Our customers still stack cartons by hand at the end of their packing lines. We want to sell them a six-axis robot arm on a floor stand, complete with a carton gripper; the control cabinet exists and stands apart.

1. Volume is 300 a year. Factory cost is to stay under €22,000 each, without the cabinet.
2. Payload is 50 kg at the tool face, gripper included. Reach is 2400 mm nominal, from the first vertical axis to the wrist centre.
3. Cartons are 840 × 400 mm and 515 mm high, up to 15 kg. At one 400 mm end, the gap to the next carton may be only 12 mm.
4. With the gripper hanging straight down, cartons must be set down with their bases 150 to 1,700 mm above the floor. This applies up to 1,900 mm from the stand's centre, and in every direction around it.
5. The robot moves one carton every 12 s, with half a turn between pick-up and stack, two shifts a day.
6. If power or air fails, arm and carton stay where they are.
7. All floor anchors lie within a 1,000 mm square. Total mass is at most 1,200 kg.
8. Supplies are three-phase 380 V with 6 kW on average, and air at 6 bar. Protection is IP54.
9. The tool face follows ISO 9409-1-100-6-M8, so that customers can fit other tools.
10. A failed motor can be changed on site without taking the arm apart.
11. We are a machine builder with our own machining and assembly. No tool for a single piece may cost more than €10,000, and our only hoist lifts 1,000 kg.

The designer's answer:

**What the stack asks of the arm**

The carton's base hangs 845 mm below the tool face, which is 215 mm from the wrist centre. For bases at 150 to 1,700 mm, the wrist must therefore work at heights of 1,210 to 2,760 mm.

With the base on the floor, the shoulder is at 630 mm. From there the top layer lies within reach only to 250 + √(2,149² − 2,130²) = 535 mm from the centre. A 1,200 mm stand lifts the shoulder to 1,830 mm, near the middle of the range, and the same sum gives 2,187 mm.

The links are 250 mm out to the shoulder, 980 mm to the elbow, and 1,150 mm along the forearm with a 210 mm offset. Straightened, they reach 250 + 980 + √(1,150² + 210²) = 2,399 mm.

**Holding the arm out without a balancer**

At full stretch, I estimate that the links load the shoulder with 2.6 kN m. The payload adds 50 × 9.81 × 2.15 = 1.05 kN m, so the total is about 3.7 kN m. Holding the gripper straight out raises it to about 4.0 kN m.

A counterweight half a metre behind the shoulder would need about 375 kg to take half of 3.7 kN m. That would bring the total to about 1,400 kg, over the limit of 1,200 kg. By these estimates a geared motor manages without it: 35 N m × 141 × 0.85 = 4,195 N m, from a 5.5 kW servo and a cycloidal reducer rated at 4,400 N m. The reducer's own bearings carry the joint.

The elbow needs about 1.4 kN m. Its 3 kW motor gives 14 × 171 × 0.85 = 2,035 N m, and its reducer allows 2,000 N m.

The lower arm is a hollow ductile iron casting. At 600 mm from the shoulder it measures 188 × 106 mm outside and carries about 2 kN m at under 10 MPa. Stiffness decides the material: aluminium of the same section would sag more than twice as far.

**A full turn with the leads up the middle**

Leads wound around the outside would need a wide loop behind the base. I run fourteen of them up a fixed tube of 70 mm bore through a hollow reducer. The first axis's motor therefore stands 150 mm off centre and drives a hollow gear: 95/25 × 37 = 141 to 1. The motor could give more, but the reducer limits the axis's rated torque to 3,100 N m.

With about 800 kg m² at full stretch, and some 300 more from the rotor and gears, that gives 2.8 rad/s². Half a turn then takes about 2.2 s at a top speed of 127.5°/s.

A fixed stop would cost some of the turn by its own width. Here a lug tips a steel dog between two anvil pins, which leaves the full ±180°.

**Three motors behind the elbow**

Motors at the wrist would save the long shafts. But three of them weigh 20.4 kg, and moving them 1.15 m outward adds 230 N m at the shoulder, which uses up its margin. They sit behind the elbow instead, and drive the wrist through concentric shafts.

| Axis | Ratio | Rated torque |
|---|---|---|
| J4, forearm roll | 103 | 410 N m |
| J5, wrist swing | 116 | 410 N m |
| J6, tool roll | 96 | 380 N m |

The gripper and carton, centred about 0.6 m from the wrist centre, ask about 300 N m of J5.

All three gear pairs have module 2 and 80 teeth together, so the motors share one 80 mm radius. Each pinion passes any gear behind its own by at least 1 mm, and each motor comes out alone.

The 15 mm J6 shaft turns at 3,000 × 32/48 = 2,000 rpm. Over its whole span it would whirl near 2,100 rpm. A bronze steady near mid-span roughly halves the span and more than triples that speed. To give the steady a bored seat, the J5 tube around it is pressed together from two halves.

**Ten millimetres between cartons**

Suction cups on top would need no gap, but they drop the carton when the air fails. I clamp the carton's ends with a 40 mm cylinder that pulls 630 N. Holding 15 kg needs a friction coefficient of 15 × 9.81 / (2 × 630) = 0.12, before acceleration. A comb also swings under the carton to catch it.

Only one jaw moves. The fixed one is a 6 mm steel blade with 4 mm of rubber, and nothing else stands beside the carton at that end. Its ten screws sit above the carton, where a higher stack may stand next to them. Cap heads would reach 16 mm out there, so the screws are countersunk flush. If the clamp force acts 250 mm below the narrow end of the blade's window, the stress is 630 × 250 / (240 × 6²/6) = 109 MPa. The blade's backing ends 338 mm above that point, so it also bows outward by at least 630 × 338³ / (3 × 210,000 × 5,184) = 7 mm. An aluminium blade would bend three times as far.

Both valves vent in mid-position, and pilot-operated check valves then shut the cylinders' ports.

**Castings for the arm, stock for the rest**

At 300 a year, with the limit on tools, sand patterns suit the housings and metal dies don't. The castings get draft, mostly of 1 to 2°, 3 mm of machining stock, and openings that support their cores.

- Base, turret, lower arm and wrist housing are ductile iron.
- Elbow housing, forearm and wrist fork are aluminium A356, heat-treated to T6, to save weight far out. The connector box is A356 too.
- Spur gears are hobbed and case-hardened 16MnCr5. Sleeves and cartridges are turned C45. The mitre gears are bought to drawing.

Six servos and six reducers take much of the cost aim, so the stand and gripper are built from stock. The stand is sawn 80 mm square tube, welded to flat plates. The gripper is slotted aluminium profile with laser-cut plates. Flat covers and the brackets are laser-cut too, and the rubber jaw facings and gaskets need no more than simple cutting dies.

**Leads and lines**

Two trunk cables and an air hose plug in at the rear of the base. Four leads feed the turret's two motors. The other ten share a 50 mm harness that is clipped on the shoulder and elbow axes, where bending is least. Air and signals for the gripper hang in slack loops, which allow one turn of J4 and J6 each way.

**Building it under a one-tonne hoist**

Stand, arm and gripper together weigh 1,035 kg, so they are never lifted as one. The base is bolted to the stand with four M20 screws, and the arm grows upward on it: first reducer, turret, lower arm, then the elbow from the bench. Forearm and wrist follow, and the wrist motors go in from the rear. The gripper comes last. For transport the gripper comes off again, and the folded arm is unbolted from the stand and slung by four M16 rings in its foot.

Before any motor but the first axis's is removed, the links that it holds must be propped, because the brake leaves with the motor.

**Against the brief**

1. Cost: not costed; prices for all bought and made parts and for assembly must be summed against the €22,000 before release. Stock material, sand patterns, flat plates and three equal wrist motors serve it.
2. Payload: to be tested. By static torque on estimated masses, there is about 5 % left at the shoulder when the gripper is held straight out. Link masses are still to be weighed. Reach: met at 2,399 mm, nominally 2400.
3. Cartons: size met, as the jaws close to 827 mm and open to 887 mm. Mass: to be weighed once the blade is thicker; today the 33 kg gripper leaves 17 kg. Gap: met at 10 mm while the blade goes in, also beside a stack that is a layer higher, but missed while it clamps, because it bows outward and can push the next carton. Before release, the blade needs thicker steel under thinner rubber and a lower clamp force, worked out together so that it stays within 12 mm when bowed; this asks more friction, to be tested with 15 kg in a half turn at full speed, and much of the 2 kg to spare.
4. Stacking: met, to 2,187 mm at the top layer and 2,308 mm at the lowest, over ±180°, outside the room that the stand and the cables behind it take up.
5. One carton in 12 s: to be tested. Two half turns take about 4.4 s. The life of reducers, gears and bearings over two shifts a day is still to be worked out.
6. Power or air failure: every motor has a brake and every cylinder port a check valve; to be tested.
7. Anchors and mass: met, with 900 mm over the soles and an estimated 1,035 kg.
8. Supply: the motors and valves suit it; average power and IP54 are to be tested.
9. Tool face: met, with six M8 threads and an 8 mm dowel hole on a 100 mm circle, and a 63 mm pilot.
10. Motor change: met, as each motor comes off after two plugs and four screws, with the arm propped.
11. Hoist: met, with 747 kg as the heaviest lift. Tool cost: not costed; the patterns for each casting are to be priced against the €10,000.

Some weak spots stay open, above all the stops. The first axis's dog bends in a full-speed overrun, with little to spare, and must then be changed. The shoulder and elbow stops don't bear a full-speed run, so the arm could break through and hit someone. Before release, all three must be sized to halt it at full speed and payload with a margin, and be tested so; this adds mass, which at the elbow eats into the shoulder's 5 %, and may take a few degrees of travel at the shoulder and elbow, but none of the first axis's ±180°. The model doesn't have the changes to blade and stops yet: it still shows the 6 mm blade with 4 mm of rubber, the clamp force of 630 N and the three stops that are too weak. The controller must keep the arm clear of stand and floor. About 1.35 m of lead takes the 180° twist, so its life needs a test.

design.py (build123d, millimetres) builds the pieces and their assembly, and ends with product, the parts list, where each made piece names the folder of its shop programs. Its other words: bodies: what moves as one, the first standing still; joins: how the copies of a body hold; joints: a tree, each at 0 in the pose drawn; stops: copies that meet at the end of a range; loops: pins that close a linkage; couples: gears, screws, belts and cables; followers: pushed along until they touch; cables: drawn only; order: each copy with the way it comes from, and how far; show: about six seconds of the product at work; stands: false if it is held, hung or bolted down; mounted: what a wall, door or bench holds; pushed: stays until it is moved on; yearly: how many are made in a year; spec: the ratings, loads, sizes and flows of such a product; drives: what moves each axis; tools: tool points with their payload. Part 1 of 5:

FILE: design.py
"""Six-axis industrial arm, 50 kg, 2400 mm, on its pedestal with a carton gripper."""
import math
from collections import defaultdict, namedtuple
from functools import cache

from build123d import *


# ---------------------------------------------------------------- axes and pose
PEDESTAL_H = 1200
J2_X, J2_Z = 250, 630  # shoulder axis, from the J1 axis and the mounting face
ARM_L = 980  # J2 to J3
J3_DROP = 210  # J3 lies this far under the forearm's axis
FOREARM_L = 1150  # J3 to the wrist centre
FLANGE_X = 215  # wrist centre to the tool face
ARM_RISE, FOREARM_DIP = 42, 63
STOCK = 3  # machining stock on castings
DRAFT = 1.5
LEAD = 0.5  # lead-in chamfers
EDGE_BREAK = 0.4  # on the open cut edges of castings and of plates too large for the tumbler
SLIP = 0.04  # play of a pilot, taken off the shaft
SNUG = 0.02  # the same for the pilot of a motor or reducer
PAIRED_HOLE = {10: 10.1, 12: 12.2}  # for two dowels that are pressed into the opposite face: the play takes up the scatter of their distance
K5 = 0.01  # by which a shaft is larger than the turning inner ring on it
G6 = 0.01  # play of a bearing ring that slides
SEAL_LEAD = 20  # degrees, DIN 3760
SQUEEZED = 0.8  # of a flat gasket's thickness

# ---------------------------------------------------------------- faces, patterns and machined features
G1_8, G1_4 = 9.728, 13.157  # ISO 228
PITCH = {G1_8: 0.907, G1_4: 1.337, 3: 0.5, 4: 0.7, 5: 0.8, 6: 1, 8: 1.25, 10: 1.5, 12: 1.75, 16: 2, 20: 2.5}
CLEAR = {3: 3.4, 4: 4.5, 5: 5.5, 6: 6.6, 8: 9, 10: 11, 12: 13.5, 16: 17.5, 20: 22}
HEAD = {3: (5.5, 2.5), 4: (7, 3), 5: (8.5, 4), 6: (10, 5), 8: (13, 6), 10: (16, 8), 12: (18, 10), 16: (24, 14), 20: (30, 17)}  # ISO 4762: head, key
SINK = {4: 8, 5: 10, 6: 11, 8: 15, 10: 18, 12: 20, 16: 26, 20: 42}  # counterbores
CENTRE = [(0, 0)]
ON_Z = (Align.CENTER, Align.CENTER, Align.MIN)

Facing = namedtuple("Facing", "name plane size stock void", defaults=(STOCK + 3, 0))  # size: a diameter, or (length, width)
Seat = namedtuple("Seat", "name plane d depth cored fit", defaults=(0, True))
Holes = namedtuple("Holes", "name plane points d depth kind sink through", defaults=("drill", None, False))  # sink: (diameter, height) above the plane
Slot = namedtuple("Slot", "name plane w length depth")  # along the plane's x
Rim = namedtuple("Rim", "name plane d")  # the broken edge of a round face
Countersinks = namedtuple("Countersinks", "name plane points d")  # of 90 degrees, round holes that are there already
Keyway = namedtuple("Keyway", "d z key")  # in a shaft along z, on its +x side
Key = namedtuple("Key", "w h length sunk")  # DIN 6885 A
Gear = namedtuple("Gear", "module teeth z0 z1")
Turned = namedtuple("Turned", "outside inside grooves", defaults=((), ()))  # steps (diameter, length) from z = 0; grooves (diameter, z, width)
Lead = namedtuple("Lead", "d length")  # a step that tapers off toward its smaller neighbour, to lead a seal's lip on


def up(z, x=0, y=0):
    return Plane((x, y, z), (1, 0, 0), (0, 0, 1))


def down(z, x=0, y=0):
    return Plane((x, y, z), (1, 0, 0), (0, 0, -1))


def far(y, x=0, z=0):
    return Plane((x, y, z), (1, 0, 0), (0, 1, 0))


def near(y, x=0, z=0):
    return Plane((x, y, z), (1, 0, 0), (0, -1, 0))


def front(x, y=0, z=0):
    return Plane((x, y, z), (0, 0, 1), (1, 0, 0))


def rear(x, y=0, z=0):
    return Plane((x, y, z), (0, 0, 1), (-1, 0, 0))


def spoke(degrees, y, x=0, z=0):
    """Looks to the far side, with its x on a ray that rises by so many degrees."""
    u, v = polar(1, degrees)
    return Plane((x, y, z), (u, 0, v), (0, 1, 0))


def polar(r, degrees):
    return r * math.cos(math.radians(degrees)), r * math.sin(math.radians(degrees))


def ring(d, count, start=0):
    return [polar(d / 2, start + 360 * k / count) for k in range(count)]


def grid(us, vs):
    return [(u, v) for u in us for v in vs]


def both(v):
    return -v, v


def flipped(points):
    """The same pattern, seen from the opposite face."""
    return [(u, -v, *r) for u, v, *r in points]


def clear(name, plane, points, size, depth, sunk=0):
    return Holes(name, plane, points, CLEAR[size], depth, "drill", (SINK[size], sunk) if sunk else None, True)


def tapped(name, plane, points, size, depth, through=False):
    return Holes(name, plane, points, size, depth, "tap", None, through)


def reamed(name, plane, points, d, depth, through=False):
    return Holes(name, plane, points, d, depth, "ream", None, through)


def grease_port(plane, wall):
    """For a flush pipe plug, through a wall whose outside lies in the plane."""
    return tapped("grease port", plane.offset(2), CENTRE, G1_8, wall + 2, True)


def zero_hole(plane, depth=10):
    """One on each side of a joint: a gauge with two pins enters both only at the axis's zero."""
    return reamed("zero gauge", plane.offset(1), CENTRE, 6, depth + 1)


def dowel_slot(plane, holes):
    """For a dowel that is pressed into the opposite face. The pilot centres and the dowel only clocks: its slot points at the axis and leaves it 1 mm each way."""
    at = plane.from_local_coords(flipped(holes.points)[0])
    return Slot("dowel slot", Plane(at, at - plane.origin, plane.z_dir), holes.d + SLIP, holes.d + SLIP + 2, holes.depth + 2)


def outline(points):
    """A sketch through corners (u, v) or (u, v, radius)."""
    if sum(a[0] * b[1] - a[1] * b[0] for a, b in zip(points, [*points[1:], points[0]])) < 0:
        points = points[::-1]
    with BuildSketch() as shape:
        with BuildLine():
            Polyline(*[p[:2] for p in points], close=True)
        make_face()
        for p in points:
            if len(p) > 2 and p[2]:
                fillet(shape.vertices().sort_by_distance((p[0], p[1], 0))[0], p[2])
    face = shape.face()
    return face if face.normal_at().Z > 0 else -face


def revolved(points, plane=Plane.XY):
    """The profile (radius, height) turned about the plane's normal."""
    with BuildPart() as body:
        revolve(Plane.XZ * outline(points), Axis.Z)
    return plane * body.part


def prism(points, plane, height, taper=0, edge=0):
    """An outline raised from the plane, with draft and a rounded top edge."""
    with BuildPart() as body:
        extrude(outline(points), height, dir=(0, 0, 1), taper=taper)
        if edge:
            fillet(body.faces().sort_by(Axis.Z)[-1].edges(), edge)
    return plane * body.part


def lofted(sections, ruled=False):
    with BuildPart() as body:
        loft([plane * (outline(shape) if isinstance(shape, list) else shape) for plane, shape in sections], ruled=ruled)
    return body.part


def oblong(u0, u1, v0, v1, r=0):
    return [(u0, v0, r), (u1, v0, r), (u1, v1, r), (u0, v1, r)]


def barrel(u0, u1, v0, v1, r, parting=0, draft=2):
    """A rounded oblong whose sides lean in from the parting line v = parting."""
    a, b = (abs(v - parting) * math.tan(math.radians(draft)) for v in (v0, v1))
    return [(u0 + a, v0, r), (u1 - a, v0, r), (u1, parting), (u1 - b, v1, r), (u0 + b, v1, r), (u0, parting)]


def octagon(across, corner, r=0):
    h, c = across / 2, across / 2 - corner
    return [(h, -c, r), (h, c, r), (c, h, r), (-c, h, r), (-h, c, r), (-h, -c, r), (-c, -h, r), (c, -h, r)]


def rod(d, z0, z1, plane=Plane.XY):
    return plane * Solid.make_cylinder(d / 2, z1 - z0, Plane.XY.offset(z0))


def blend(shape, r):
    """Joins a shape to the casting that is being built, with a fillet all round."""
    add(shape)
    fillet(edges(Select.NEW), r)


def machine(*features):
    """Cuts facings, seats, holes, countersinks, slots, rims and keyways into the part that is being built."""
    for f in features:
        if isinstance(f, Facing):
            tool = prism(oblong(*both(f.size[0] / 2), *both(f.size[1] / 2), 10), f.plane, f.stock) if isinstance(f.size, tuple) else rod(f.size, 0, f.stock, f.plane)
            add(tool, mode=Mode.SUBTRACT)
        elif isinstance(f, Seat):
            r, c = f.d / 2, LEAD * f.fit
            add(revolved([(0, -f.depth), (r, -f.depth), *([(r, -c)] if c else []), (r + c, 0), (0, 0)], f.plane), mode=Mode.SUBTRACT)
        elif isinstance(f, Holes):
            head = [(f.sink[0] / 2, 0), (f.sink[0] / 2, f.sink[1]), (0, f.sink[1])] if f.sink else [(0, 0)]
            point = 0.3 * f.d * (f.kind == "ream" and not f.through)
            hole = revolved([(0, -f.depth - point), (f.d / 2, -f.depth), (f.d / 2, 0), *head])
            with Locations(*[f.plane.location * Pos(*p) for p in f.points]):
                add(hole, mode=Mode.SUBTRACT)
        elif isinstance(f, Countersinks):
            r = f.d / 2
            cone = revolved([(0, -0.6 * r), (0.4 * r, -0.6 * r), (r, 0), (0, 0)])
            with Locations(*[f.plane.location * Pos(*p) for p in f.points]):
                add(cone, mode=Mode.SUBTRACT)
        elif isinstance(f, Rim):
            r = f.d / 2 - EDGE_BREAK
            add(revolved([(r - 1, 1), (r + 1 + EDGE_BREAK, -1 - EDGE_BREAK), (r + 3 + 2 * EDGE_BREAK, 1)], f.plane), mode=Mode.SUBTRACT)
        elif isinstance(f, Slot):
            with BuildSketch(f.plane) as slot:
                SlotOverall(f.length, f.w)
            extrude(slot.sketch, -f.depth, mode=Mode.SUBTRACT)
            chamfer(edges(Select.LAST).filter_by(f.plane).sort_by(Axis(f.plane.origin, f.plane.z_dir))[-4:], LEAD)
        else:
            with BuildSketch(front(f.d / 2 - f.key.sunk, z=f.z)) as slot:
                SlotOverall(f.key.length, f.key.w)
            extrude(slot.sketch, f.key.h, dir=(1, 0, 0), mode=Mode.SUBTRACT)


def hub_depth(bore, key):
    """From the axis to the floor of a hub's keyway."""
    return bore / 2 + key.h - key.sunk + 0.3


def hub_keyway(bore, key, z0, z1):
    add(prism(oblong(0, hub_depth(bore, key), *both(key.w / 2)), up(z0), z1 - z0), mode=Mode.SUBTRACT)


def stepped(steps, inside=False):
    """Corners (radius, z) of a row of steps; each outer corner has its lead-in."""
    points, z, way = [], 0, -1 if inside else 1
    for k, (d, length) in enumerate(steps):
        r = d / 2
        rise = [way * (d - steps[j][0]) / 2 if 0 <= j < len(steps) else LEAD * 2 for j in (k - 1, k + 1)]
        a, b = (min(LEAD, h) if h > 0 and d else 0 for h in rise)
        if isinstance(steps[k], Lead):
            drop = length * math.tan(math.radians(SEAL_LEAD))
            points += [(r - drop, z), (r, z + length)] if a else [(r, z), (r - drop, z + length)]
        else:
            points += [(r - way * a, z), (r, z + a), (r, z + length - b), (r - way * b, z + length)]
        z += length
    return [p for k, p in enumerate(points) if k == 0 or math.dist(p, points[k - 1]) > 1e-6]


def length_of(shape):
    return sum(length for _, length in shape.outside)


def turned(shape, plane=Plane.XY):
    with BuildPart() as body:
        add(revolved([(0, 0), *stepped(shape.outside), (0, length_of(shape))]))
        z = 0
        if shape.inside and all(d for d, _ in shape.inside):
            add(revolved([(0, 0), *stepped(shape.inside, True), (0, length_of(shape))]), mode=Mode.SUBTRACT)
        elif shape.inside:
            for d, length in shape.inside:
                if d:
                    machine(Seat("", up(z + length) if z else down(0), d, length))
                z += length
        for d, z, width in shape.grooves:
            add(revolved(oblong(d / 2, d, z, z + width)), mode=Mode.SUBTRACT)
    return plane * body.part


BACKLASH = 0.12  # of each gear's teeth


def tooth(module, teeth):
    """Radius and half angle of a 20 degree involute tooth, from its root to its tip."""
    r = module * teeth / 2
    base, root, tip = r * math.cos(math.radians(20)), r - 1.25 * module, r + module

    def involute(radius):
        a = math.acos(min(1, base / radius))
        return math.tan(a) - a

    start = max(base, root + 0.3 * module)
    return [(at, math.degrees((math.pi * module / 2 - BACKLASH) / (2 * r) + involute(r) - involute(at))) for at in (root, start, (start + tip) / 2, tip)]


def geared(shape, gear):
    """A turned piece whose largest step has teeth; one tooth stands on +x."""
    flank, pitch = tooth(gear.module, gear.teeth), 360 / gear.teeth
    rim = 2 * flank[0][0] - 2
    flanks = []
    for k in range(gear.teeth):
        left, right = ([polar(r, k * pitch + way * a) for r, a in flank] for way in (-1, 1))
        flanks += [Edge.make_line(*left[:2]), Edge.make_three_point_arc(*left[1:]), Edge.make_line(left[3], right[3]), Edge.make_three_point_arc(*right[:0:-1]),
                   Edge.make_line(right[1], right[0]), Edge.make_line(right[0], polar(flank[0][0], (k + 1) * pitch - flank[0][1]))]
    with BuildPart() as piece:
        extrude(up(gear.z0) * Face(Wire(flanks), [Wire.make_circle(rim / 2 - 1)]), gear.z1 - gear.z0, dir=(0, 0, 1))
        add(turned(shape._replace(outside=[step if step[0] < rim else (rim, step[1]) for step in shape.outside])))
    return piece.part


def tip_d(module, teeth):
    return module * (teeth + 2)


# ---------------------------------------------------------------- bought units: keys, bearings, motors, reducers
KEY_4, KEY_5, KEY_6, KEY_10 = Key(4, 4, 25, 2.5), Key(5, 5, 20, 3), Key(6, 6, 25, 3.5), Key(10, 8, 50, 5)
KEY_8, KEY_14 = Key(8, 5, 18, 3.1), Key(14, 6, 32, 4)  # DIN 6885-3, the low form, for hollow shafts of 30 and 50
BEARINGS = {"6801": (12, 21, 5), "6201": (12, 32, 10), "6202": (15, 35, 11), "6806": (30, 42, 7), "6906": (30, 47, 9), "6910": (50, 72, 12), "6813": (65, 85, 10), "6820": (100, 125, 13)}
PRESS = (0.011, 0.02)  # by which a seat grips a small and a large outer ring
SEATS = {name: d - PRESS[d > 30] for name, (_, d, _) in BEARINGS.items()}
SLIDES = {name: d + G6 for name, (_, d, _) in BEARINGS.items()}  # where the inner ring is the pressed one
NEEDLE_THRUST = (15, 28, 4)  # AXK1528 with its two washers
TUBE_SEAL, WRIST_SEAL, J4_SEAL, J5_SEAL, J6_SEAL = (80, 100, 10), (65, 85, 8), (50, 72, 8), (30, 40, 7), (15, 21, 3)  # DIN 3760
CLIP_GROOVE, CLIP_SLOT, CLIP_T = 28.6, 1.6, 1.5  # DIN 471, shaft 30
SNAP_GROOVE, SNAP_WALL = 29.2, 2.3  # DIN 9925, shaft 30

Motor = namedtuple("Motor", "frame flange pilot circle screw body cap cap_l shaft shaft_l key corner sockets oring")
MAIN_MOTOR = Motor(180, 22, 114.3, 200, 12, 228, 132, 92, 35, 79, KEY_10, 50, (28, 20), (126, 3))
ELBOW_MOTOR = MAIN_MOTOR._replace(body=190, cap_l=85)
WRIST_MOTOR = Motor(110, 12, 95, 130, 8, 180, 90, 48, 19, 40, KEY_6, 27, (24, 20), (99, 2))
PILOT_H, SHAFT_COLLAR = 4, 8  # of all motors, from the flange face
SOCKET_PAD, SOCKET_H = 6, 12
PLUG_RISE, PLUG_REACH = 34, 58


def motor_screws(m):
    return ring(m.circle, 4, 45)


def motor_sockets(m):
    """Power and brake on the body, encoder on the cap; both look along +x."""
    return front(m.frame / 2 - 2 + SOCKET_PAD, z=-m.body + 40), front(m.cap / 2 + SOCKET_PAD, z=-m.body - m.cap_l / 2)


def motor_keyway(m):
    return Keyway(m.shaft, (SHAFT_COLLAR + m.shaft_l) / 2, m.key)


def motor_tap(m):
    return tapped("shaft end", up(m.shaft_l), CENTRE, 12 if m.shaft > 30 else 6, 28 if m.shaft > 30 else 16)


def oring_groove(size, plane):
    """Face groove that squeezes the ring by a fifth."""
    bore, cord = size
    add(revolved(oblong(bore / 2 - 0.15 * cord, bore / 2 + 1.2 * cord, -0.8 * cord, 0), plane), mode=Mode.SUBTRACT)


def rotor_profile(m, play=0):
    r, drum, back = m.shaft / 2 + 3 + play, m.frame / 4 + play, -m.body + 30
    return [(0, back - 20 - play), (r, back - 20 - play), (r, back - play), (drum, back - play), (drum, -30 + play), (r, -30 + play), (r, SHAFT_COLLAR)]


@cache
def make_motor(m):
    """Housing with stator, brake and encoder; the flange face lies on z = 0."""
    across = m.frame - 4
    with BuildPart() as motor:
        add(prism(octagon(m.frame, m.frame / 15, 4), down(0), m.flange))
        add(prism(octagon(across, m.corner, 5), down(-m.flange), m.body - m.flange))
        add(prism(octagon(m.cap, m.cap / 7, 5), down(-m.body), m.cap_l, edge=4))
        add(rod(m.pilot - SNUG, 0, PILOT_H))
        with BuildSketch(down(-0.5 * m.body), down(-0.68 * m.body)):  # joints of stator, end shield and brake
            Rectangle(m.frame, m.frame)
            add(outline(octagon(across - 4, m.corner - 1)), mode=Mode.SUBTRACT)
        extrude(amount=3, mode=Mode.SUBTRACT)
        with BuildSketch(down(-m.flange - 4)):  # flutes along the corners
            with PolarLocations((across - m.corner) / math.sqrt(2), 4, 45), Locations(*grid([0], both(m.corner / 2.8))):
                Rectangle(m.frame / 20, m.frame / 20)
        extrude(amount=m.body - m.flange - 4, mode=Mode.SUBTRACT)
        with BuildSketch(down(-m.body - 4)):  # and along the cap's, for its screws
            with PolarLocations((m.cap - m.cap / 7) / math.sqrt(2), 4, 45):
                Circle(m.cap / 18)
        extrude(amount=m.cap_l, mode=Mode.SUBTRACT)
        for plane, d in zip(motor_sockets(m), m.sockets):
            add(prism(oblong(*both(d / 2 + 5), *both(d / 2 + 5), 3), plane.offset(-SOCKET_PAD - 2), SOCKET_PAD + 2))
            add(rod(d, 0, SOCKET_H, plane))
        add(revolved([*rotor_profile(m, 0.05), (0, SHAFT_COLLAR)]), mode=Mode.SUBTRACT)
        machine(clear("flange", down(-m.flange), motor_screws(m), m.screw, m.flange))
        oring_groove(m.oring, Plane.XY)
    return motor.part


@cache
def make_rotor(m):
    r = m.shaft / 2 - 0.01
    with BuildPart() as rotor:
        add(revolved([*rotor_profile(m), (r, SHAFT_COLLAR), (r, m.shaft_l - 1), (r - 1, m.shaft_l), (0, m.shaft_l)]))
        machine(motor_keyway(m), motor_tap(m))
    return rotor.part


@cache
def make_plug(d):
    """Keyed angle plug with a coupling nut; the lead leaves along +x."""
    with BuildPart() as plug:
        add(turned(Turned([(d + 7, 16), (d, PLUG_RISE - 16 + d / 2 + 1)])))
        add(turned(Turned([(d - 4, PLUG_REACH - 14), (d, 14)]), front(0, z=PLUG_RISE)))
        Cylinder(d / 2, SOCKET_H + 1, align=ON_Z, mode=Mode.SUBTRACT)
    return plug.part


# Two-stage cycloidal reducers
Reducer = namedtuple("Reducer", "flange body carrier sun case_holes carrier_holes dowel oring ratio")
J1_SCREWS = [polar(170, a) for a in (108, 124, 140, 220, 240, 260, 280, 300, 320, 340)]
J1_REDUCER = Reducer((450, -73, -48), (392, -88, -9), (380, -116), (150, -100, 0),
                     clear("case", up(-48), ring(420, 24, 7.5), 12, 25), tapped("carrier", up(0), J1_SCREWS, 16, 30), reamed("dowel", up(0), [polar(170, 60)], 12, 14), (396, 3), 37)
J1_CROWN, J1_CROWN_ORING = (400, 8), (385, 3)  # the output's rim stands out past the pinion's pocket, and a ring in it seals the grease room's floor
J2_REDUCER = Reducer((390, -48, -14), (328, -94, -14), (280, -92), (56, -120, -20),
                     clear("case", up(-27), ring(362, 18, 10), 12, 21, 13), tapped("carrier", up(0), ring(220, 12, 15), 16, 28), reamed("dowel", up(0), [(110, 0)], 12, 14), (334, 3), 141)
J3_REDUCER = Reducer((280, -40, -12), (232, -66, -12), (196, -64), (56, -133, -20),
                     clear("case", up(-23), ring(258, 12, 15), 10, 17, 11), tapped("carrier", up(0), ring(150, 10, 18), 12, 24), reamed("dowel", up(0), [(75, 0)], 10, 12), (236, 2), 171)
J4_REDUCER = Reducer((180, -30, -13), (146, -65, -7), (124, -65), (66, -70, -15),
                     clear("case", up(-13), ring(166, 12, 15), 6, 17), clear("carrier", down(-56), ring(98, 8, 22.5), 8, 56, 9), reamed("dowel", up(0), [(-49, 0)], 8, 8), (149, 2), 39)
J5_REDUCER = Reducer((176, -48, -34), (134, -62, -6), (112, -58), (40, -58, -15),
                     clear("case", down(-48), ring(156, 12, 15), 6, 14), clear("carrier", down(-48), ring(92, 6, 30), 8, 48, 10), reamed("dowel", up(0), [(46, 0)], 8, 8), (138, 2), 59)
J6_REDUCER = Reducer((168, -30, -12), (134, -58, -5), (112, -56), (24, -58, -16),
                     clear("case", up(-12), ring(153, 12, 15), 6, 18), tapped("carrier", up(0), ring(80, 12, 15), 6, 14), reamed("dowel", up(0), [polar(48, 60)], 6, 8), (137, 2), 64)
RUN = 0.05  # play inside a unit


def seat_of(r):
    """The flange face that lies on the casting."""
    return up(r.flange[2]) if r is J5_REDUCER else down(r.flange[1])


def collared(d, z0, z1, at, play=0):
    r = d / 2 + play
    return [(0, z0), (r, z0), (r, at - 4 - play), (r + 3, at - 4 - play), (r + 3, at + 4 + play), (r, at + 4 + play), (r, z1), (0, z1)]


def make_reducer_case(r):
    (flange_d, f0, f1), (body_d, b0, b1) = r.flange, r.body
    steps = [(body_d - SNUG, f0 - b0), (flange_d, f1 - f0), (body_d - SNUG, b1 - f1)]
    with BuildPart() as case:
        add(turned(Turned([s for s in steps if s[1]]), up(b0)))
        add(revolved(collared(r.carrier[0], b0, b1, (f0 + f1) / 2, RUN)), mode=Mode.SUBTRACT)
        if r is J5_REDUCER:  # a bridge steadies the input's outer end; a second ring seals the drum cover
            add(prism(oblong(*both(12), *both(60)), up(b0), 3))
            oring_groove(r.oring, down(f0))
        machine(r.case_holes)
        oring_groove(r.oring, seat_of(r))
    return case.part


def make_reducer_carrier(r):
    d, z0 = r.carrier
    with BuildPart() as carrier:
        add(revolved(collared(d - SNUG, z0, 0, (r.flange[1] + r.flange[2]) / 2)))
        if r is J1_REDUCER:
            add(rod(J1_CROWN[0] - SNUG, -J1_CROWN[1], 0))
        chamfer(carrier.edges().group_by(Axis.Z)[-1], 1)
        add(revolved(collared(r.sun[0], z0, 0, r.sun[2] - 12, RUN)), mode=Mode.SUBTRACT)
        machine(r.carrier_holes, r.dowel)
        if r is J1_REDUCER:
            oring_groove(J1_CROWN_ORING, Plane.XY)
        elif r is J5_REDUCER:
            machine(Seat("room for the bevel's hub", up(0), 56, 1 - r.sun[2]))
    return carrier.part


def make_reducer_input(r):
    d, z0, z1 = r.sun
    with BuildPart() as sun:
        add(revolved(collared(d, z0, z1, z1 - 12)))
        if r is J1_REDUCER:
            machine(Seat("cable bore", up(z1), CENTRE_GEAR_BORE, z1 - z0), Seat("pilot", up(z1), CENTRE_GEAR_PILOT, 6), J1_SUN_TAPS)
        elif r is J4_REDUCER:
            machine(Seat("bore", down(z0), J4_TUBE_D, z1 - z0))
            hub_keyway(J4_TUBE_D, KEY_14, z0, z1)
        elif r is J5_REDUCER:
            add(turned(Turned([(TUBE_D - 0.02, J5_FACE - TUBE_NOSE - z1)], (), [(SNAP_GROOVE, BIG_SHOULDER - SNAP_FACE, CLIP_SLOT)]), up(z1)))
            machine(J5_SUN_KEYWAY)
        elif r is J6_REDUCER:
            add(turned(Turned([(SMALL_BEVEL.bore + K5, SMALL_SHOULDER - SMALL_NOSE)]), down(z0)))
            machine(J6_SUN_KEYWAY, J6_SUN_TAP)
        else:
            machine(Seat("motor shaft", down(z0), MAIN_MOTOR.shaft, MAIN_MOTOR.shaft_l - SHAFT_COLLAR + 3))
            hub_keyway(MAIN_MOTOR.shaft, KEY_10, z0, z0 + MAIN_MOTOR.shaft_l - SHAFT_COLLAR)
    return sun.part


# Mitre gears, which a gear cutter makes to these sizes and laps in pairs
# recess: its diameter, down to front. back: the mounting distance, which a shim sets behind each gear
Bevel = namedtuple("Bevel", "module teeth face bore hub recess front back key")
BIG_BEVEL = Bevel(2, 30, 9, 30, 52, 36, 49, 68, KEY_8)
SMALL_BEVEL = Bevel(2, 22, 10, 13, 28, 16, 17, 39, KEY_5)  # at J6's peak of 1000 N m: 19.5 N m, 960 MPa on the flanks, 175 at the roots, 100 on the key
SHIM_T = 1
BIG_SHOULDER, SMALL_SHOULDER = BIG_BEVEL.back + SHIM_T, SMALL_BEVEL.back + SHIM_T
SNAP_FACE = BIG_BEVEL.front - SHIM_T  # a large gear lies between two shims, so that it can be set either way under its snap ring
SHIMS = {"Large shim": (BIG_BEVEL.bore, 35), "Small shim": (SMALL_BEVEL.bore, 19), "Thrust shim": (SMALL_BEVEL.bore, NEEDLE_THRUST[1])}


@cache
def make_bevel(b):
    r, s = b.module * b.teeth / 2, math.sqrt(0.5)
    k = 1 - b.face * s / r  # small end over large end
    root, tip = ((r + h * s, r - h * s) for h in (-1.25 * b.module, b.module))
    star = []
    for n in range(b.teeth):  # the teeth of the back cone, seen on the plane z = r
        flank = [((r + (at - r / s) * s) * r / (r - (at - r / s) * s), a / s) for at, a in tooth(b.module, b.teeth / s)]
        star += [polar(at, 360 * n / b.teeth - a) for at, a in flank] + [polar(at, 360 * n / b.teeth + a) for at, a in flank[::-1]]
    hub_r, floor = b.hub / 2, root[1] * k
    with BuildPart() as bevel:
        add(lofted([(up(r * f), [(u * f, v * f) for u, v in star]) for f in (0.55, 1.3)], ruled=True))
        add(revolved([(0, floor), (root[0] * k, floor), ((tip[0] + 1) * k, (tip[1] - 1) * k), (tip[0] + 1, tip[1] - 1), (root[0] - 1, root[1] + 1), (0, root[1] + 1)]), mode=Mode.INTERSECT)
        add(revolved([(0, root[1]), (hub_r, root[1]), (hub_r, b.back - LEAD), (hub_r - LEAD, b.back), (0, b.back)]))
        add(rod(b.recess, 0, b.front), mode=Mode.SUBTRACT)
        if b is BIG_BEVEL:  # its inner cone clears the small pair
            add(revolved([(0, floor), (root[0] * k, floor), (0, floor + root[0] * k)]), mode=Mode.SUBTRACT)
        machine(Seat("bore", up(b.back), b.bore, b.back))
        hub_keyway(b.bore, b.key, 0, b.back)
    return bevel.part


@cache
def make_shim(name):
    bore, d = SHIMS[name]
    with BuildPart() as shim:
        add(revolved(oblong(bore / 2 + RUN, d / 2, 0, SHIM_T)))
    return shim.part


@cache
def make_bearing_ring(name, outer):
    bore, d, width = BEARINGS[name]
    split, c = bore / 2 + 0.15 * (d - bore), 0.3 if d < 25 else 0.5
    gap, rib = 0.02 * outer, 0.08 * (d - bore)
    track = [(split + gap, 0), (split + gap, width / 3 - gap), (split + rib + gap, width / 3 - gap), (split + rib + gap, 2 * width / 3 + gap), (split + gap, 2 * width / 3 + gap), (split + gap, width)]
    if outer:  # balls, cage and shields go with the outer ring
        land = d / 2 - 0.13 * (d - bore)
        points = [(split + gap, 0.3), *track[1:-1], (split + gap, width - 0.3), (land, width - 0.3), (land, width), (d / 2 - c, width), (d / 2, width - c), (d / 2, c), (d / 2 - c, 0), (land, 0), (land, 0.3)]
    else:
        points = [*track, (bore / 2 + c, width), (bore / 2, width - c), (bore / 2, c), (bore / 2 + c, 0)]
    with BuildPart() as race:
        add(revolved(points))
    return race.part


# Drawn cup needle bearing HK1512
NEEDLE_BEARING_BORE = 15  # shaft diameter, inside the needles
NEEDLE_BEARING_OD = 21  # outside diameter, once pressed in
NEEDLE_BEARING_L = 12  # width
NEEDLE_BEARING_NEEDLE = 2  # needle diameter
NEEDLE_BEARING_N = 20  # needles
NEEDLE_BEARING_WALL = 1.0  # cup wall


@cache
def make_needle_bearing_cup():
    with BuildPart() as cup:
        Cylinder(NEEDLE_BEARING_OD / 2, NEEDLE_BEARING_L)
        fillet(cup.edges().filter_by(GeomType.CIRCLE), 0.8 * NEEDLE_BEARING_WALL)  # drawn and rolled over
        Cylinder(NEEDLE_BEARING_OD / 2 - NEEDLE_BEARING_WALL, NEEDLE_BEARING_L - 2 * NEEDLE_BEARING_WALL, mode=Mode.SUBTRACT)
        Cylinder(NEEDLE_BEARING_BORE / 2 + 0.2 * NEEDLE_BEARING_NEEDLE, NEEDLE_BEARING_L, mode=Mode.SUBTRACT)  # the lips keep the cage in
    return Pos(0, 0, NEEDLE_BEARING_L / 2) * cup.part


@cache
def make_needle_bearing_needles():
    middle, room = (NEEDLE_BEARING_BORE + NEEDLE_BEARING_NEEDLE) / 2, NEEDLE_BEARING_L - 2 * NEEDLE_BEARING_WALL
    with BuildPart() as needles:
        Cylinder(middle + 0.25 * NEEDLE_BEARING_NEEDLE, room - 0.2)  # the cage
        Cylinder(middle - 0.2 * NEEDLE_BEARING_NEEDLE, room, mode=Mode.SUBTRACT)
        with PolarLocations(middle, NEEDLE_BEARING_N):
            Cylinder(NEEDLE_BEARING_NEEDLE / 2 - 0.01, room - 0.4 * NEEDLE_BEARING_NEEDLE - 0.6)
    return Pos(0, 0, NEEDLE_BEARING_L / 2) * needles.part


def make_thrust_bearing():
    bore, d, width = NEEDLE_THRUST
    r, outer = bore / 2 + 0.02, d / 2
    with BuildPart() as thrust:
        add(revolved([(r, 0), (outer, 0), (outer, 1), (outer - 0.3, 1), (outer - 0.3, width - 1), (outer, width - 1), (outer, width), (r, width)]))
    return thrust.part


WAVE_WASHER, WAVE_FITTED, WAVE_FREE = (18, 20.7, 0.2), 1.5, 2.2
WAVE_TURNS, WAVE_FORCE = 3, 20  # nested, and the N of each: they carry the J6 shaft when the forearm points down


def make_wave_washer():
    bore, d, strip = WAVE_WASHER
    t, step = WAVE_TURNS * strip, (bore + d) / 8
    with BuildPart() as washer:
        with BuildSketch(near(d / 2)):
            with BuildLine():
                crests = [(k * step, WAVE_FITTED - t + 0.1 if k % 2 else -0.1) for k in range(-3, 4)]
                Polyline(*crests, *[(u, v + t) for u, v in crests[::-1]], close=True)
            make_face()
        extrude(amount=d, dir=(0, -1, 0))
        add(revolved(oblong(bore / 2, d / 2, -1, WAVE_FREE)), mode=Mode.INTERSECT)
    return washer.part


@cache
def make_shaft_seal(size):
    """The air side lies on z = 0."""
    r, h, w = size[0] / 2, (size[1] - size[0]) / 2, size[2]
    shape = [(0.93, 0), (1, 0.1), (1, 0.9), (0.93, 1), (0.74, 1), (0.74, 0.28), (0.3, 0.28), (0.36, 0.88), (0.23, 0.95), (-0.1 / h, 0.72), (0.2, 0.28), (0.22, 0)]
    with BuildPart() as seal:
        add(revolved([(r + a * h, b * w) for a, b in shape]))
    return seal.part


@cache
def make_oring(size):
    with BuildPart() as oring:
        Torus((size[0] + size[1]) / 2, size[1] / 2)
    return oring.part


@cache
def make_key(key):
    with BuildPart() as piece:
        with BuildSketch():
            SlotOverall(key.length - 0.1, key.w - 0.02)
        extrude(amount=key.h)
    return piece.part


@cache
def make_circlip():
    with BuildPart() as clip:
        with BuildSketch():
            with Locations((0.7, 0)):
                Circle(CLIP_GROOVE / 2 + 2.8)
            with Locations((-CLIP_GROOVE / 2 - 1.5, 0)):
                RectangleRounded(6, 14, 1.5)
            Circle(CLIP_GROOVE / 2, mode=Mode.SUBTRACT)
            Rectangle(CLIP_GROOVE, 5, align=(Align.MAX, Align.CENTER), mode=Mode.SUBTRACT)
            with Locations(*grid([-CLIP_GROOVE / 2 - 1.8], both(4.7))):
                Circle(1, mode=Mode.SUBTRACT)
        extrude(amount=CLIP_T)
    return clip.part


@cache
def make_snap_ring():
    with BuildPart() as snap:
        with BuildSketch():
            Circle(SNAP_GROOVE / 2 + SNAP_WALL)
            Circle(SNAP_GROOVE / 2, mode=Mode.SUBTRACT)
            Rectangle(SNAP_GROOVE, 4, align=(Align.MAX, Align.CENTER), mode=Mode.SUBTRACT)
        extrude(amount=CLIP_T)
    return snap.part


@cache
def make_screw(size, length):
    (head, key), r, c = HEAD[size], size / 2, min(0.6, size * 0.12)
    with BuildPart() as screw:
        add(revolved([(0, -length), (r - c, -length), (r, c - length), (r, 0), (head / 2, 0), (head / 2, 0.9 * size), (head / 2 - 0.1 * size, size), (0, size)]))
        with BuildSketch(up(size)):
            RegularPolygon(key / 2, 6, major_radius=False)
        extrude(amount=-0.55 * size, mode=Mode.SUBTRACT)
    return screw.part


FLAT_HEAD = 13.44  # ISO 10642, M6: across the sharp edge of its cone


@cache
def make_flat_screw(length):
    """M6, countersunk; its top lies on z = 0."""
    r = FLAT_HEAD / 2
    with BuildPart() as screw:
        add(revolved([(0, -length), (2.4, -length), (3, 0.6 - length), (3, 3 - r), (6, 6 - r), (6, 0), (0, 0)]))
        with BuildSketch():
            RegularPolygon(2, 6, major_radius=False)
        extrude(amount=-2.5, mode=Mode.SUBTRACT)
    return screw.part


LOCK_SCREW = (6, 12)  # ISO 4026


@cache
def make_set_screw():
    size, length = LOCK_SCREW
    with BuildPart() as screw:
        add(revolved([(0, -length), (size / 2 - 0.6, -length), (size / 2, 0.6 - length), (size / 2, 0), (0, 0)]))
        with BuildSketch():
            RegularPolygon(size / 4, 6, major_radius=False)
        extrude(amount=-4.5, mode=Mode.SUBTRACT)
    return screw.part


WASHERS = {"Washer M5": (5.3, 15, 2), "Washer M6": (6.4, 17, 3), "Washer M8": (8.4, 21, 4), "Washer M20": (21, 37, 3), "Thrust washer": (12.2, 26, 1.8)}  # M5 to M8: DIN 7349


@cache
def make_washer(name):
    bore, d, t = WASHERS[name]
    with BuildPart() as washer:
        add(revolved(oblong(bore / 2, d / 2, 0, t)))
    return washer.part


@cache
def make_dowel(d, length):
    with BuildPart() as dowel:
        add(turned(Turned([(d, length)])))
    return dowel.part


@cache
def make_grease_nipple():
    """DIN 71412 A, M6."""
    with BuildPart() as nipple:
        add(revolved([(0, -5.5), (2.5, -5.5), (3, -5), (3, 0), (3, 3), (2.2, 5), (3.25, 7.5), (2, 10), (0, 10)]))
        with BuildSketch():
            RegularPolygon(3.5, 6, major_radius=False)
        extrude(amount=3)
    return nipple.part


@cache
def make_pipe_plug():
    """DIN 906, R1/8."""
    with BuildPart() as plug:
        add(turned(Turned([(G1_8, 8)]), down(0)))
        with BuildSketch():
            RegularPolygon(2.5, 6, major_radius=False)
        extrude(amount=-4, mode=Mode.SUBTRACT)
    return plug.part


EYE_BOLT_D, EYE_BOLT_L, EYE_BOLT_COLLAR = 10, 17, 25  # DIN 580


@cache
def make_eye_bolt():
    """For 170 kg at a slant: it hoists the bare turret, which hangs tilted, not the robot."""
    r, collar = EYE_BOLT_D / 2, EYE_BOLT_COLLAR / 2
    with BuildPart() as eye:
        add(revolved([(0, -EYE_BOLT_L), (r, -EYE_BOLT_L), (r, 0), (collar, 0), (collar, 4), (7.5, 8), (0, 8)]))
        with Locations(far(0, z=23)):
            Torus(17.5, 5)
    return eye.part


Buffer = namedtuple("Buffer", "d h stud r y")  # r, y: where it stands on its joint
J2_BUFFER, J3_BUFFER = Buffer(50, 25, 10, 234, 151), Buffer(30, 20, 8, 174, 193)
OVERRUN = 2  # degrees from the controller's limit to the stop


@cache
def make_buffer(b):
    with BuildPart() as buffer:
        add(revolved([(0, -1.5 * b.stud), (b.stud / 2, -1.5 * b.stud), (b.stud / 2, 0), (b.d / 2, 0), (b.d / 2, b.h, 5), (0, b.h)]))
    return buffer.part


def buffer_seat(b, ray, side):
    """The tapped hole for a buffer whose face lies on the ray; side: toward which of the ray's sides its lug stands."""
    return tapped("buffer", Plane(ray.from_local_coords((b.r, side * b.h, b.y - ray.origin.Y)), ray.x_dir, ray.y_dir * -side).offset(1), CENTRE, b.stud, 1.5 * b.stud + 4)


HARNESS_D, COVER_T, CLIP_TAB = 50, 3, 2  # the harness has a bore of 42, which its ten leads fill to 52 %


def clip_axis(d):
    """Where the bundle lies, from the screw of a P-clip."""
    return d / 2 + 10, 0, d / 2 + CLIP_TAB


# ---------------------------------------------------------------- base; z from the mounting face
FOOT, FOOT_T, FOOT_BOLTS = 600, 35, grid(both(250), both(250))
FOOT_DOWELS = [(250, -180), (-250, 180)]
DRUM_R, BASE_TOP = 225, 215
BASE_FLOOR = (135, 155)  # closes the grease room
J1_FACE = BASE_TOP - J1_REDUCER.flange[1]
HATCH = near(-301, -20, 84)  # battery hatch
HATCH_SIZE, HATCH_SCREWS = (282, 152), grid((-130, 0, 130), both(66))
BOX_FACE = rear(-290, z=128)
BOX_H, BOX_W, BOX_L, BOX_WALL = 170, 230, 118, 8
BOX_SCREWS = grid(both(72), both(102))
CABLE_TUBE_D, CABLE_TUBE_SCREWS = TUBE_SEAL[0], ring(104, 4, 45)
EARTH_AT, J1_DRAIN = (66, 0), grease_port(far(229, z=166), 38)
J1_NIPPLE = Plane((*polar(DRUM_R + 3, -10), 182), (0, 0, 1), (*polar(1, -10), 0))
STOP_BLOCK_AT, STOP_BLOCK_SCREWS = front(-298, z=BASE_TOP), grid([-270], both(81))
STOP_BLOCK_DOWELS = reamed("stop block dowels", up(BASE_TOP), grid([-250], both(100)), 12, 14)  # they take an overrun's shear
LIFTING_POINTS = [(255, 185), (-255, -185), (190, -255), (-190, 255)]  # for four M16 hoist rings, by which the folded robot is slung
BUNDLE_D, BUNDLE_CLIP = 56, down(BASE_FLOOR[0], -175, -38)  # holds all leads under the floor


@cache
def base_body():
    low = up(-STOCK)
    hatch_x, hatch_y = HATCH.origin.X, HATCH.origin.Y
    with BuildPart() as base:
        add(prism(oblong(*both(FOOT / 2), *both(FOOT / 2), 35), low, FOOT_T + STOCK, DRAFT, edge=5))
        add(revolved([(0, 0), (292, 0), (291, FOOT_T - 1), (273, FOOT_T + 4, 14), (DRUM_R + 3, 168, 60), (DRUM_R + 1, BASE_TOP + STOCK), (0, BASE_TOP + STOCK)]))
        blend(prism(oblong(hatch_x - 150, hatch_x + 150, hatch_y - 5, -120, 9), low, 170, 1.1, edge=4), 8)
        add(prism(oblong(BOX_FACE.origin.X - 9, -150, *both(BOX_W / 2 + 6), 8), up(0), BASE_TOP + STOCK, DRAFT))
    return base.part


@cache
def base_rooms():
    """Cable room with its two windows, and the reducer's well."""
    with BuildPart() as rooms:
        add(revolved([(0, -10), (254, -10), (254, 28, 10), (214, BASE_FLOOR[0], 14), (36, BASE_FLOOR[0]), (36, BASE_FLOOR[1] + STOCK), (193, BASE_FLOOR[1] + STOCK, 8), (193, BASE_TOP + 10), (0, BASE_TOP + 10)]))
        add(prism(oblong(*both(118), -56, 49, 12), HATCH.offset(-190), 205))
        add(prism(oblong(-78, 4, *both(70), 12), BOX_FACE.offset(-130), 100))
        add(prism(oblong(-79, 58, *both(90), 16), BOX_FACE.offset(-42), 57))
    return rooms.part


BASE_UNDER = [Facing("foot", down(0), (FOOT + 24, FOOT + 24), void=500)]
BASE_OVER = [Facing("reducer face", up(BASE_TOP), 480, void=386), Facing("rear boss", up(BASE_TOP, -228), (170, BOX_W + 30)),
             Seat("reducer pilot", up(BASE_TOP), J1_REDUCER.body[0], 17, 386),
             Facing("tube pad", up(BASE_FLOOR[1]), 140, void=72), Seat("tube pilot", up(BASE_FLOOR[1]), CABLE_TUBE_D, 21, 72),
             Holes("lifting points", up(FOOT_T - 2), LIFTING_POINTS, 16, FOOT_T - 2, "tap", (SINK[20], 4), True),
             clear("foot bolts", up(FOOT_T - 2), FOOT_BOLTS, 20, FOOT_T - 2, 4)]
BASE_SIDE = [Facing("hatch face", HATCH, (330, 196), 8)]
BASE_REAR = [Facing("box face", BOX_FACE, (182, 270), 12)]
BASE_HOLES = [tapped("reducer screws", up(BASE_TOP), J1_REDUCER.case_holes.points, 12, 24), tapped("tube screws", up(BASE_FLOOR[1]), CABLE_TUBE_SCREWS, 6, 12),
              tapped("hatch screws", HATCH, HATCH_SCREWS, 5, 12), tapped("box screws", BOX_FACE, BOX_SCREWS, 8, 20),
              tapped("stop block", up(BASE_TOP), STOP_BLOCK_SCREWS, 16, 33, True), reamed("dowels", down(0), flipped(FOOT_DOWELS), PAIRED_HOLE[12], FOOT_T, True),
              tapped("earth screw", BOX_FACE, [EARTH_AT], 5, 12), tapped("bundle clip", BUNDLE_CLIP, CENTRE, 5, 10), J1_DRAIN, tapped("grease", J1_NIPPLE, CENTRE, 6, 37, True),
              STOP_BLOCK_DOWELS, zero_hole(far(DRUM_R + 2, z=202))]


def make_base():
    with BuildPart() as base:
        add(base_body())
        add(base_rooms(), mode=Mode.SUBTRACT)
        machine(*BASE_UNDER, *BASE_OVER, *BASE_SIDE, *BASE_REAR, *BASE_HOLES)
    return base.part


PANEL_T = 4
PANEL = (BOX_H - 8, BOX_W - 6)


@cache
def box_body():
    """Connector box; z runs rearward from the base."""
    with BuildPart() as box:
        add(prism(oblong(*both(BOX_H / 2), *both(BOX_W / 2), 14), up(-STOCK), BOX_L + 2 * STOCK, DRAFT))
    return box.part


@cache
def box_room():
    with BuildPart() as room:
        with BuildSketch(up(-10)):
            RectangleRounded(BOX_H - 2 * BOX_WALL - 4, BOX_W - 2 * BOX_WALL - 4, 8)
            with Locations(*BOX_SCREWS):
                RectangleRounded(22, 22, 10, mode=Mode.SUBTRACT)
        extrude(amount=BOX_L + 20)
    return room.part


BOX_FRONT = [Facing("base side", down(0), (BOX_H + 24, BOX_W + 24))]
BOX_BACK = [Facing("panel side", up(BOX_L), (BOX_H + 24, BOX_W + 24))]
BOX_HOLES = [clear("tie screws", up(BOX_L), BOX_SCREWS, 8, BOX_L)]


def make_connector_box():
    with BuildPart() as box:
        add(box_body())
        add(box_room(), mode=Mode.SUBTRACT)
        machine(*BOX_FRONT, *BOX_BACK, *BOX_HOLES)
    return box.part


# Heavy-duty rectangular connectors with screw locking: size 24 B for the power, 16 B for the signals
Connector = namedtuple("Connector", "at cut screws")  # its place on the panel; the lengths of its cut-out and between its screws
POWER, SIGNAL = Connector((-4, 45), 108, 130), Connector((-18, -45), 82, 103)
INLET_CUT_W, INLET_SCREW_W, INLET_H = 35, 32, 20
HOOD_L, HOOD_GLAND = 72, (14, 104)
AIR_INLET = (52, 0)

Plate = namedtuple("Plate", "corners t windows holes", defaults=((), ()))  # cut flat; corners: a diameter or an outline


def plate(p, broken=False):
    """broken: with the edges of its outline and windows chamfered on both sides."""
    with BuildPart() as flat:
        with BuildSketch():
            if isinstance(p.corners, list):
                add(outline(p.corners))
            else:
                Circle(p.corners / 2)
            for window in p.windows:
                add(outline(window), mode=Mode.SUBTRACT)
        extrude(amount=p.t)
        if broken:
            chamfer(flat.faces().filter_by(Plane.XY).edges(), EDGE_BREAK)
        machine(*p.holes)
    return flat.part


def cut_holes(t, points, d):
    return Holes("holes", up(t), points, d, t, "cut", None, True)


def around(centres, points):
    return [(x + u, y + v) for x, y in centres for u, v in points]


def inlet_screws(c):
    return grid(both(c.screws / 2), both(INLET_SCREW_W / 2))


def hood_screws(c):
    return tapped("hood screws", up(INLET_H), grid(both(c.screws / 2), [0]), 5, 12)


INLET_SCREWS = [p for c in (SIGNAL, POWER) for p in around([c.at], inlet_screws(c))]
CONNECTOR_PANEL = Plate(oblong(*both(PANEL[0] / 2), *both(PANEL[1] / 2), 10), PANEL_T,
                        [oblong(x - cut / 2, x + cut / 2, y - INLET_CUT_W / 2, y + INLET_CUT_W / 2, 3) for (x, y), cut, _ in (SIGNAL, POWER)],
                        [cut_holes(PANEL_T, BOX_SCREWS, CLEAR[8]), tapped("inlets", up(PANEL_T), INLET_SCREWS, 4, PANEL_T, True),
                         tapped("air inlet", up(PANEL_T), [AIR_INLET], G1_8, PANEL_T, True)])


def make_connector_panel():
    with BuildPart() as panel:
        add(plate(CONNECTOR_PANEL))
    return panel.part


INLET_KEY = 20  # where a rib in the hood enters its inlet, one way round only


@cache
def make_inlet(c):
    half, flange = c.cut / 2, c.screws / 2 + 5.5
    with BuildPart() as inlet:
        add(prism(oblong(*both(flange), *both(22), 4), up(0), 4))
        add(prism(oblong(*both(half + 5), *both(21), 4), up(4), INLET_H - 4))
        add(prism(oblong(*both(flange), *both(7), 3), up(4), INLET_H - 4))
        add(prism(oblong(*both(half - 3), *both(16), 2), down(0), 16))  # insert with its terminals
        add(prism(oblong(*both(half - 1), *both(17), 2), up(INLET_H), 6))
        add(prism(oblong(INLET_KEY - 3, INLET_KEY + 3, 13, 18), up(INLET_H), 6), mode=Mode.SUBTRACT)
        machine(clear("flange", up(4), inlet_screws(c), 4, 4), hood_screws(c))
    return inlet.part


@cache
def make_hood(c):
    half = c.cut / 2 + 5
    with BuildPart() as hood:
        add(prism([(-half, 0), (half, 0), (half, HOOD_L, 10), (26 - half, HOOD_L, 10), (-half, 30, 10)], near(21), 42))
        add(prism(oblong(*both(c.screws / 2 + 5.5), *both(7), 3), up(0), 8))
        add(turned(Turned([(41, 10), (38, HOOD_GLAND[1] - HOOD_L - 10)]), up(HOOD_L, HOOD_GLAND[0])))
        add(prism(oblong(*both(half - 5.8), *both(17.2), 2), up(0), 6.5), mode=Mode.SUBTRACT)
        add(prism(oblong(INLET_KEY - 2.7, INLET_KEY + 2.7, 13.3, 18), up(0.5), 7))
        machine(clear("locking screws", up(8), hood_screws(c).points, 5, 8))
    return hood.part


@cache
def make_air_inlet():
    with BuildPart() as union:
        add(turned(Turned([(8, 10), (G1_8, 6), (15, 6), (14, 14)], [(5, 36)]), up(-16)))
    return union.part


# Encoder backup board and its battery, on the inside of the hatch
BOARD_SIZE, BOARD_T, BOARD_AT = (100, 60), 1.6, (40, 0)
BOARD_SCREWS, STANDOFF_H, BOARD_PLUGS = grid(both(45), both(25)), 10, both(36)
BATTERY_AT, BATTERY_SCREWS = (-65, 0), grid([0], both(36))
HATCH_COVER = Plate(oblong(*both(HATCH_SIZE[0] / 2), *both(HATCH_SIZE[1] / 2), 6), COVER_T, (),
                    [cut_holes(COVER_T, HATCH_SCREWS, CLEAR[5]), tapped("board and battery", up(COVER_T), around([BOARD_AT], BOARD_SCREWS) + around([BATTERY_AT], BATTERY_SCREWS), 3, COVER_T, True)])


def make_hatch_cover():
    with BuildPart() as cover:
        add(plate(HATCH_COVER))
    return cover.part


HATCH_GASKET = Plate(HATCH_COVER.corners, 2, [oblong(*both(120), *both(58), 10)], [cut_holes(2, HATCH_SCREWS, CLEAR[5])])


def make_hatch_gasket():
    with BuildPart() as gasket:
        add(plate(HATCH_GASKET))
    return gasket.part


def make_backup_board():
    with BuildPart() as board:
        with BuildSketch():
            Rectangle(*BOARD_SIZE)
            with Locations(*BOARD_SCREWS):
                Circle(1.6, mode=Mode.SUBTRACT)
        extrude(amount=BOARD_T)
    return board.part

@cache
def make_standoff():
    with BuildPart() as standoff:
        with BuildSketch():
            RegularPolygon(2.75, 6, major_radius=False)
        extrude(amount=STANDOFF_H)
        add(rod(3, -COVER_T, 0))
        machine(tapped("screw", up(STANDOFF_H), CENTRE, 3, 7))
    return standoff.part


def make_battery():
    with BuildPart() as pack:
        add(prism(oblong(*both(18), *both(41), 3), up(0), 3))
        add(prism(oblong(*both(18), *both(29), 3), up(3), 18, edge=2))
        machine(clear("lugs", up(3), BATTERY_SCREWS, 3, 3))
    return pack.part


# J1's stop: the turret's lug tips the dog over from one anvil pin to the other, which gives a full turn. In an overrun the dog bends round its anvil, and is then changed.
# It has 49 mm free to bend
J1_RANGE, J1_LUG_HALF, J1_LUG_R, J1_LUG_Z = 180, 20, 282, (324, 354)
DOG_W, DOG_T, DOG_L, DOG_PIVOT, DOG_TILT, DOG_ANVIL = 36, 25, 120, 25, 30, 38  # length and anvil: from the pivot
DOG_PIN_D, DOG_PIN_GRIP, DOG_PLAY = 20, 0.03, 0.5  # the pins are m6, pressed into holes reamed P7
STOP_BLOCK_CHEEK, STOP_BLOCK_FLOOR, STOP_BLOCK_H, STOP_BLOCK_FOOT, STOP_BLOCK_HALF = 17, 5, 62, 26, (66, 112)
DOG_SLOT = DOG_T + 2 * DOG_PLAY
STOP_BLOCK_T = DOG_SLOT + 2 * STOP_BLOCK_CHEEK
STOP_BLOCK_SIDE = [(0, STOP_BLOCK_HALF[1]), (STOP_BLOCK_FOOT, STOP_BLOCK_HALF[1], 4), (STOP_BLOCK_FOOT, STOP_BLOCK_HALF[0], 11), (STOP_BLOCK_H, STOP_BLOCK_HALF[0], 4)]
STOP_BLOCK = STOP_BLOCK_SIDE + flipped(STOP_BLOCK_SIDE)[::-1]
DOG_ANVIL_AT = [a + b for a, b in zip(polar(DOG_ANVIL, DOG_TILT), polar((DOG_W + DOG_PIN_D) / 2 + RUN, DOG_TILT + 90))]
DOG_PINS = [(DOG_PIVOT, 0), *grid([DOG_PIVOT + DOG_ANVIL_AT[0]], both(DOG_ANVIL_AT[1]))]
DOG_ROOM = Facing("the dog's room", Plane((STOP_BLOCK_FLOOR, 0, STOP_BLOCK_T / 2), (0, 1, 0), (1, 0, 0)), (2 * STOP_BLOCK_HALF[0] - 12, DOG_SLOT), STOP_BLOCK_H - STOP_BLOCK_FLOOR)
STOP_BLOCK_HOLES = [clear("screws", front(STOP_BLOCK_FOOT), [(x - STOP_BLOCK_AT.origin.X, y) for x, y in STOP_BLOCK_SCREWS], 16, STOP_BLOCK_FOOT, 6),
                    reamed("pivot and anvils", up(STOP_BLOCK_T), DOG_PINS, DOG_PIN_D - DOG_PIN_GRIP, STOP_BLOCK_T, True),
                    reamed("dowels", front(STOP_BLOCK_FOOT), [(x - STOP_BLOCK_AT.origin.X, y) for x, y in STOP_BLOCK_DOWELS.points], PAIRED_HOLE[STOP_BLOCK_DOWELS.d], STOP_BLOCK_FOOT, True)]
DOG = Plate([(u, v, DOG_W / 2 - 0.05 if u < 0 else 6) for u, v, _ in oblong(-DOG_W / 2, DOG_L, *both(DOG_W / 2))], DOG_T, (), [Holes("pivot", up(DOG_T), CENTRE, DOG_PIN_D + 0.25, DOG_T, through=True)])


def make_stop_block():
    """x points up, z toward the J1 axis."""
    with BuildPart() as block:
        add(prism(STOP_BLOCK, up(0), STOP_BLOCK_T))
        machine(DOG_ROOM, *STOP_BLOCK_HOLES)
    return block.part


def make_stop_dog():
    with BuildPart() as dog:
        add(plate(DOG))
    return dog.part


# ---------------------------------------------------------------- J1 drive
CABLE_TUBE_FLANGE = (6, 10)  # pilot and flange
CABLE_TUBE = Turned([(CABLE_TUBE_D - SLIP, CABLE_TUBE_FLANGE[0]), (124, CABLE_TUBE_FLANGE[1]), (CABLE_TUBE_D, 181), Lead(CABLE_TUBE_D, 6)], [(70, 203)])
CABLE_TUBE_HOLES = [clear("screws", up(sum(CABLE_TUBE_FLANGE)), CABLE_TUBE_SCREWS, 6, CABLE_TUBE_FLANGE[1])]


def make_cable_tube():
    with BuildPart() as tube:
        add(turned(CABLE_TUBE))
        machine(*CABLE_TUBE_HOLES)
    return tube.part


# The leads run loose through the J1 tube: x, y, diameter
TUBE_CABLES = {f"{joint} power": (*polar(16, degrees), d) for joint, degrees, d in (("J1", 180, 15), ("J2", 300, 15), ("J3", 60, 13.5), ("J4", 0, 12), ("J5", 120, 12), ("J6", 240, 12))}
TUBE_CABLES |= {f"{joint} encoder": (*polar(25, degrees), 7) for joint, degrees in (("J1", 210), ("J2", 270), ("J3", 30), ("J4", 90), ("J5", 150), ("J6", 330))}
TUBE_CABLES |= {"tool air": (0, 0, 8), "tool signals": (*polar(27.5, 120), 7)}
HARNESS_LEADS = {f"{joint} power": polar(11.5, degrees) for joint, degrees in (("J3", 45), ("J4", -35), ("J5", 120), ("J6", 245))}  # the same leads in the arm's harness
HARNESS_LEADS |= {f"{joint} encoder": polar(17, degrees) for joint, degrees in (("J3", 5), ("J4", 84), ("J5", 195), ("J6", 285))}
HARNESS_LEADS |= {"tool air": (0, 0), "tool signals": polar(17, 160)}
HARNESS_BUSH_Z = 359.5


def make_harness_bush():
    """Closes the turret's bore round the cables, and keeps them off the tube's edge."""
    with BuildPart() as bush:
        add(revolved([(0, -6), (41, -6), (42.5, -4), (42.5, 0), (47, 0), (47, 6, 2), (0, 6)]))
        machine(*[Holes("cable", up(6), [(x, y)], d, 12) for x, y, d in TUBE_CABLES.values()])
    return bush.part


def make_edge_bush():
    """Lines the tube's lower mouth."""
    with BuildPart() as bush:
        add(revolved([(32.5, -5, 4), (39, -5), (39, 0), (35.2, 0), (35.2, 8), (34, 10), (32.5, 10)]))
    return bush.part


J1_MODULE, J1_TEETH = 2.5, (95, 25)
J1_MOTOR_X, J1_MOTOR_Z = -J1_MODULE * sum(J1_TEETH) / 2, 440
CENTRE_GEAR_BORE, CENTRE_GEAR_PILOT, CENTRE_GEAR_SPIGOT = 86, 104, 5
CENTRE_GEAR = Turned([(CENTRE_GEAR_PILOT - SLIP, CENTRE_GEAR_SPIGOT), (146, 4), (tip_d(J1_MODULE, J1_TEETH[0]), 26), (107, 5), (100 + K5, 12.5)], [(CENTRE_GEAR_BORE, 52.5)])
CENTRE_GEAR_TEETH = Gear(J1_MODULE, J1_TEETH[0], 9, 35)
CENTRE_GEAR_HOLES = [clear("screws", up(26), ring(128, 6), 8, 21, 9)]
J1_SUN_TAPS = tapped("centre gear", up(0), CENTRE_GEAR_HOLES[0].points, 8, 18)
J1_BEARING_Z = J1_FACE + 35


def make_centre_gear():
    with BuildPart() as gear:
        add(geared(CENTRE_GEAR, CENTRE_GEAR_TEETH))
        machine(*CENTRE_GEAR_HOLES)
    return gear.part


Pinion = namedtuple("Pinion", "shape gear motor screw")  # z = 0 lies on the motor shaft's collar; screw: size, length, seat


def pinion(m, module, teeth, shank, length, width, screw_l, journal=()):
    size, socket = motor_tap(m).d, m.shaft_l - SHAFT_COLLAR + 3
    sunk = size + 1 if length - socket > size + 4 else 0
    inside = [(m.shaft, socket), (CLEAR[size], length - socket - sunk)] + [(SINK[size], sunk)] * bool(sunk)
    return Pinion(Turned([(shank, length - width - sum(size for _, size in journal)), *journal, (tip_d(module, teeth), width)], inside), Gear(module, teeth, length - width, length), m, (size, screw_l, length - sunk))


def make_pinion(p):
    with BuildPart() as piece:
        add(geared(p.shape, p.gear))
        hub_keyway(p.motor.shaft, p.motor.key, 0, p.motor.shaft_l - SHAFT_COLLAR - 2)
    return piece.part


J1_PINION_BEARING_Z = J1_FACE + 38  # takes the tooth force off the motor's shaft
J1_PINION = pinion(MAIN_MOTOR, J1_MODULE, J1_TEETH[1], 49.5, J1_MOTOR_Z - SHAFT_COLLAR - J1_FACE - 2, 30, 80, [(50 + K5, 14), (54, 6)])


def make_j1_pinion():
    return make_pinion(J1_PINION)


# ---------------------------------------------------------------- turret; same frame as the base
DISC_R, DISC_UNDER = 250, J1_FACE - 5
SHOULDER_R, SHOULDER_W, SHOULDER_RIM = 200, 130, 16
J2_MOTOR_Y, J2_FACE = 50, SHOULDER_W - J2_REDUCER.flange[1]
SHOULDER_TOE = (165, 318)  # where the front band meets the disc
NECK_HOLE, NECK_HOLE_D = (112, 405), 56
TURRET_SCREW_Z = 324
EYE_AT = up(J2_Z + SHOULDER_R - 4, J2_X, 70)
J2_RANGE, J2_DOG = (-85, 145), (3, 13)  # forward from upright; the rays on the arm between which its dog stands
J2_STOPS = [(spoke(90 - J2_RANGE[1] - OVERRUN + J2_DOG[0], 84, J2_X, J2_Z), 1), (spoke(90 - J2_RANGE[0] + OVERRUN + J2_DOG[1], 84, J2_X, J2_Z), -1)]
J2_LUG_W, J2_LUG_R, J2_LUG_TOP = 50, (208, 262), 177
J1_LUG = [(DISC_R - 4, 300, 3), (DISC_R - 4, J1_LUG_Z[0], 4), (J1_LUG_R, J1_LUG_Z[0], 3), (J1_LUG_R, J1_LUG_Z[1], 3), (DISC_R - 20, J1_LUG_Z[1], 10), (DISC_R - 62, 328, 3)]
RIB_Y, RIB_T, RIB_FOOT, RIB_HEAD = 62, 34, (-90, 384), (64, 520)
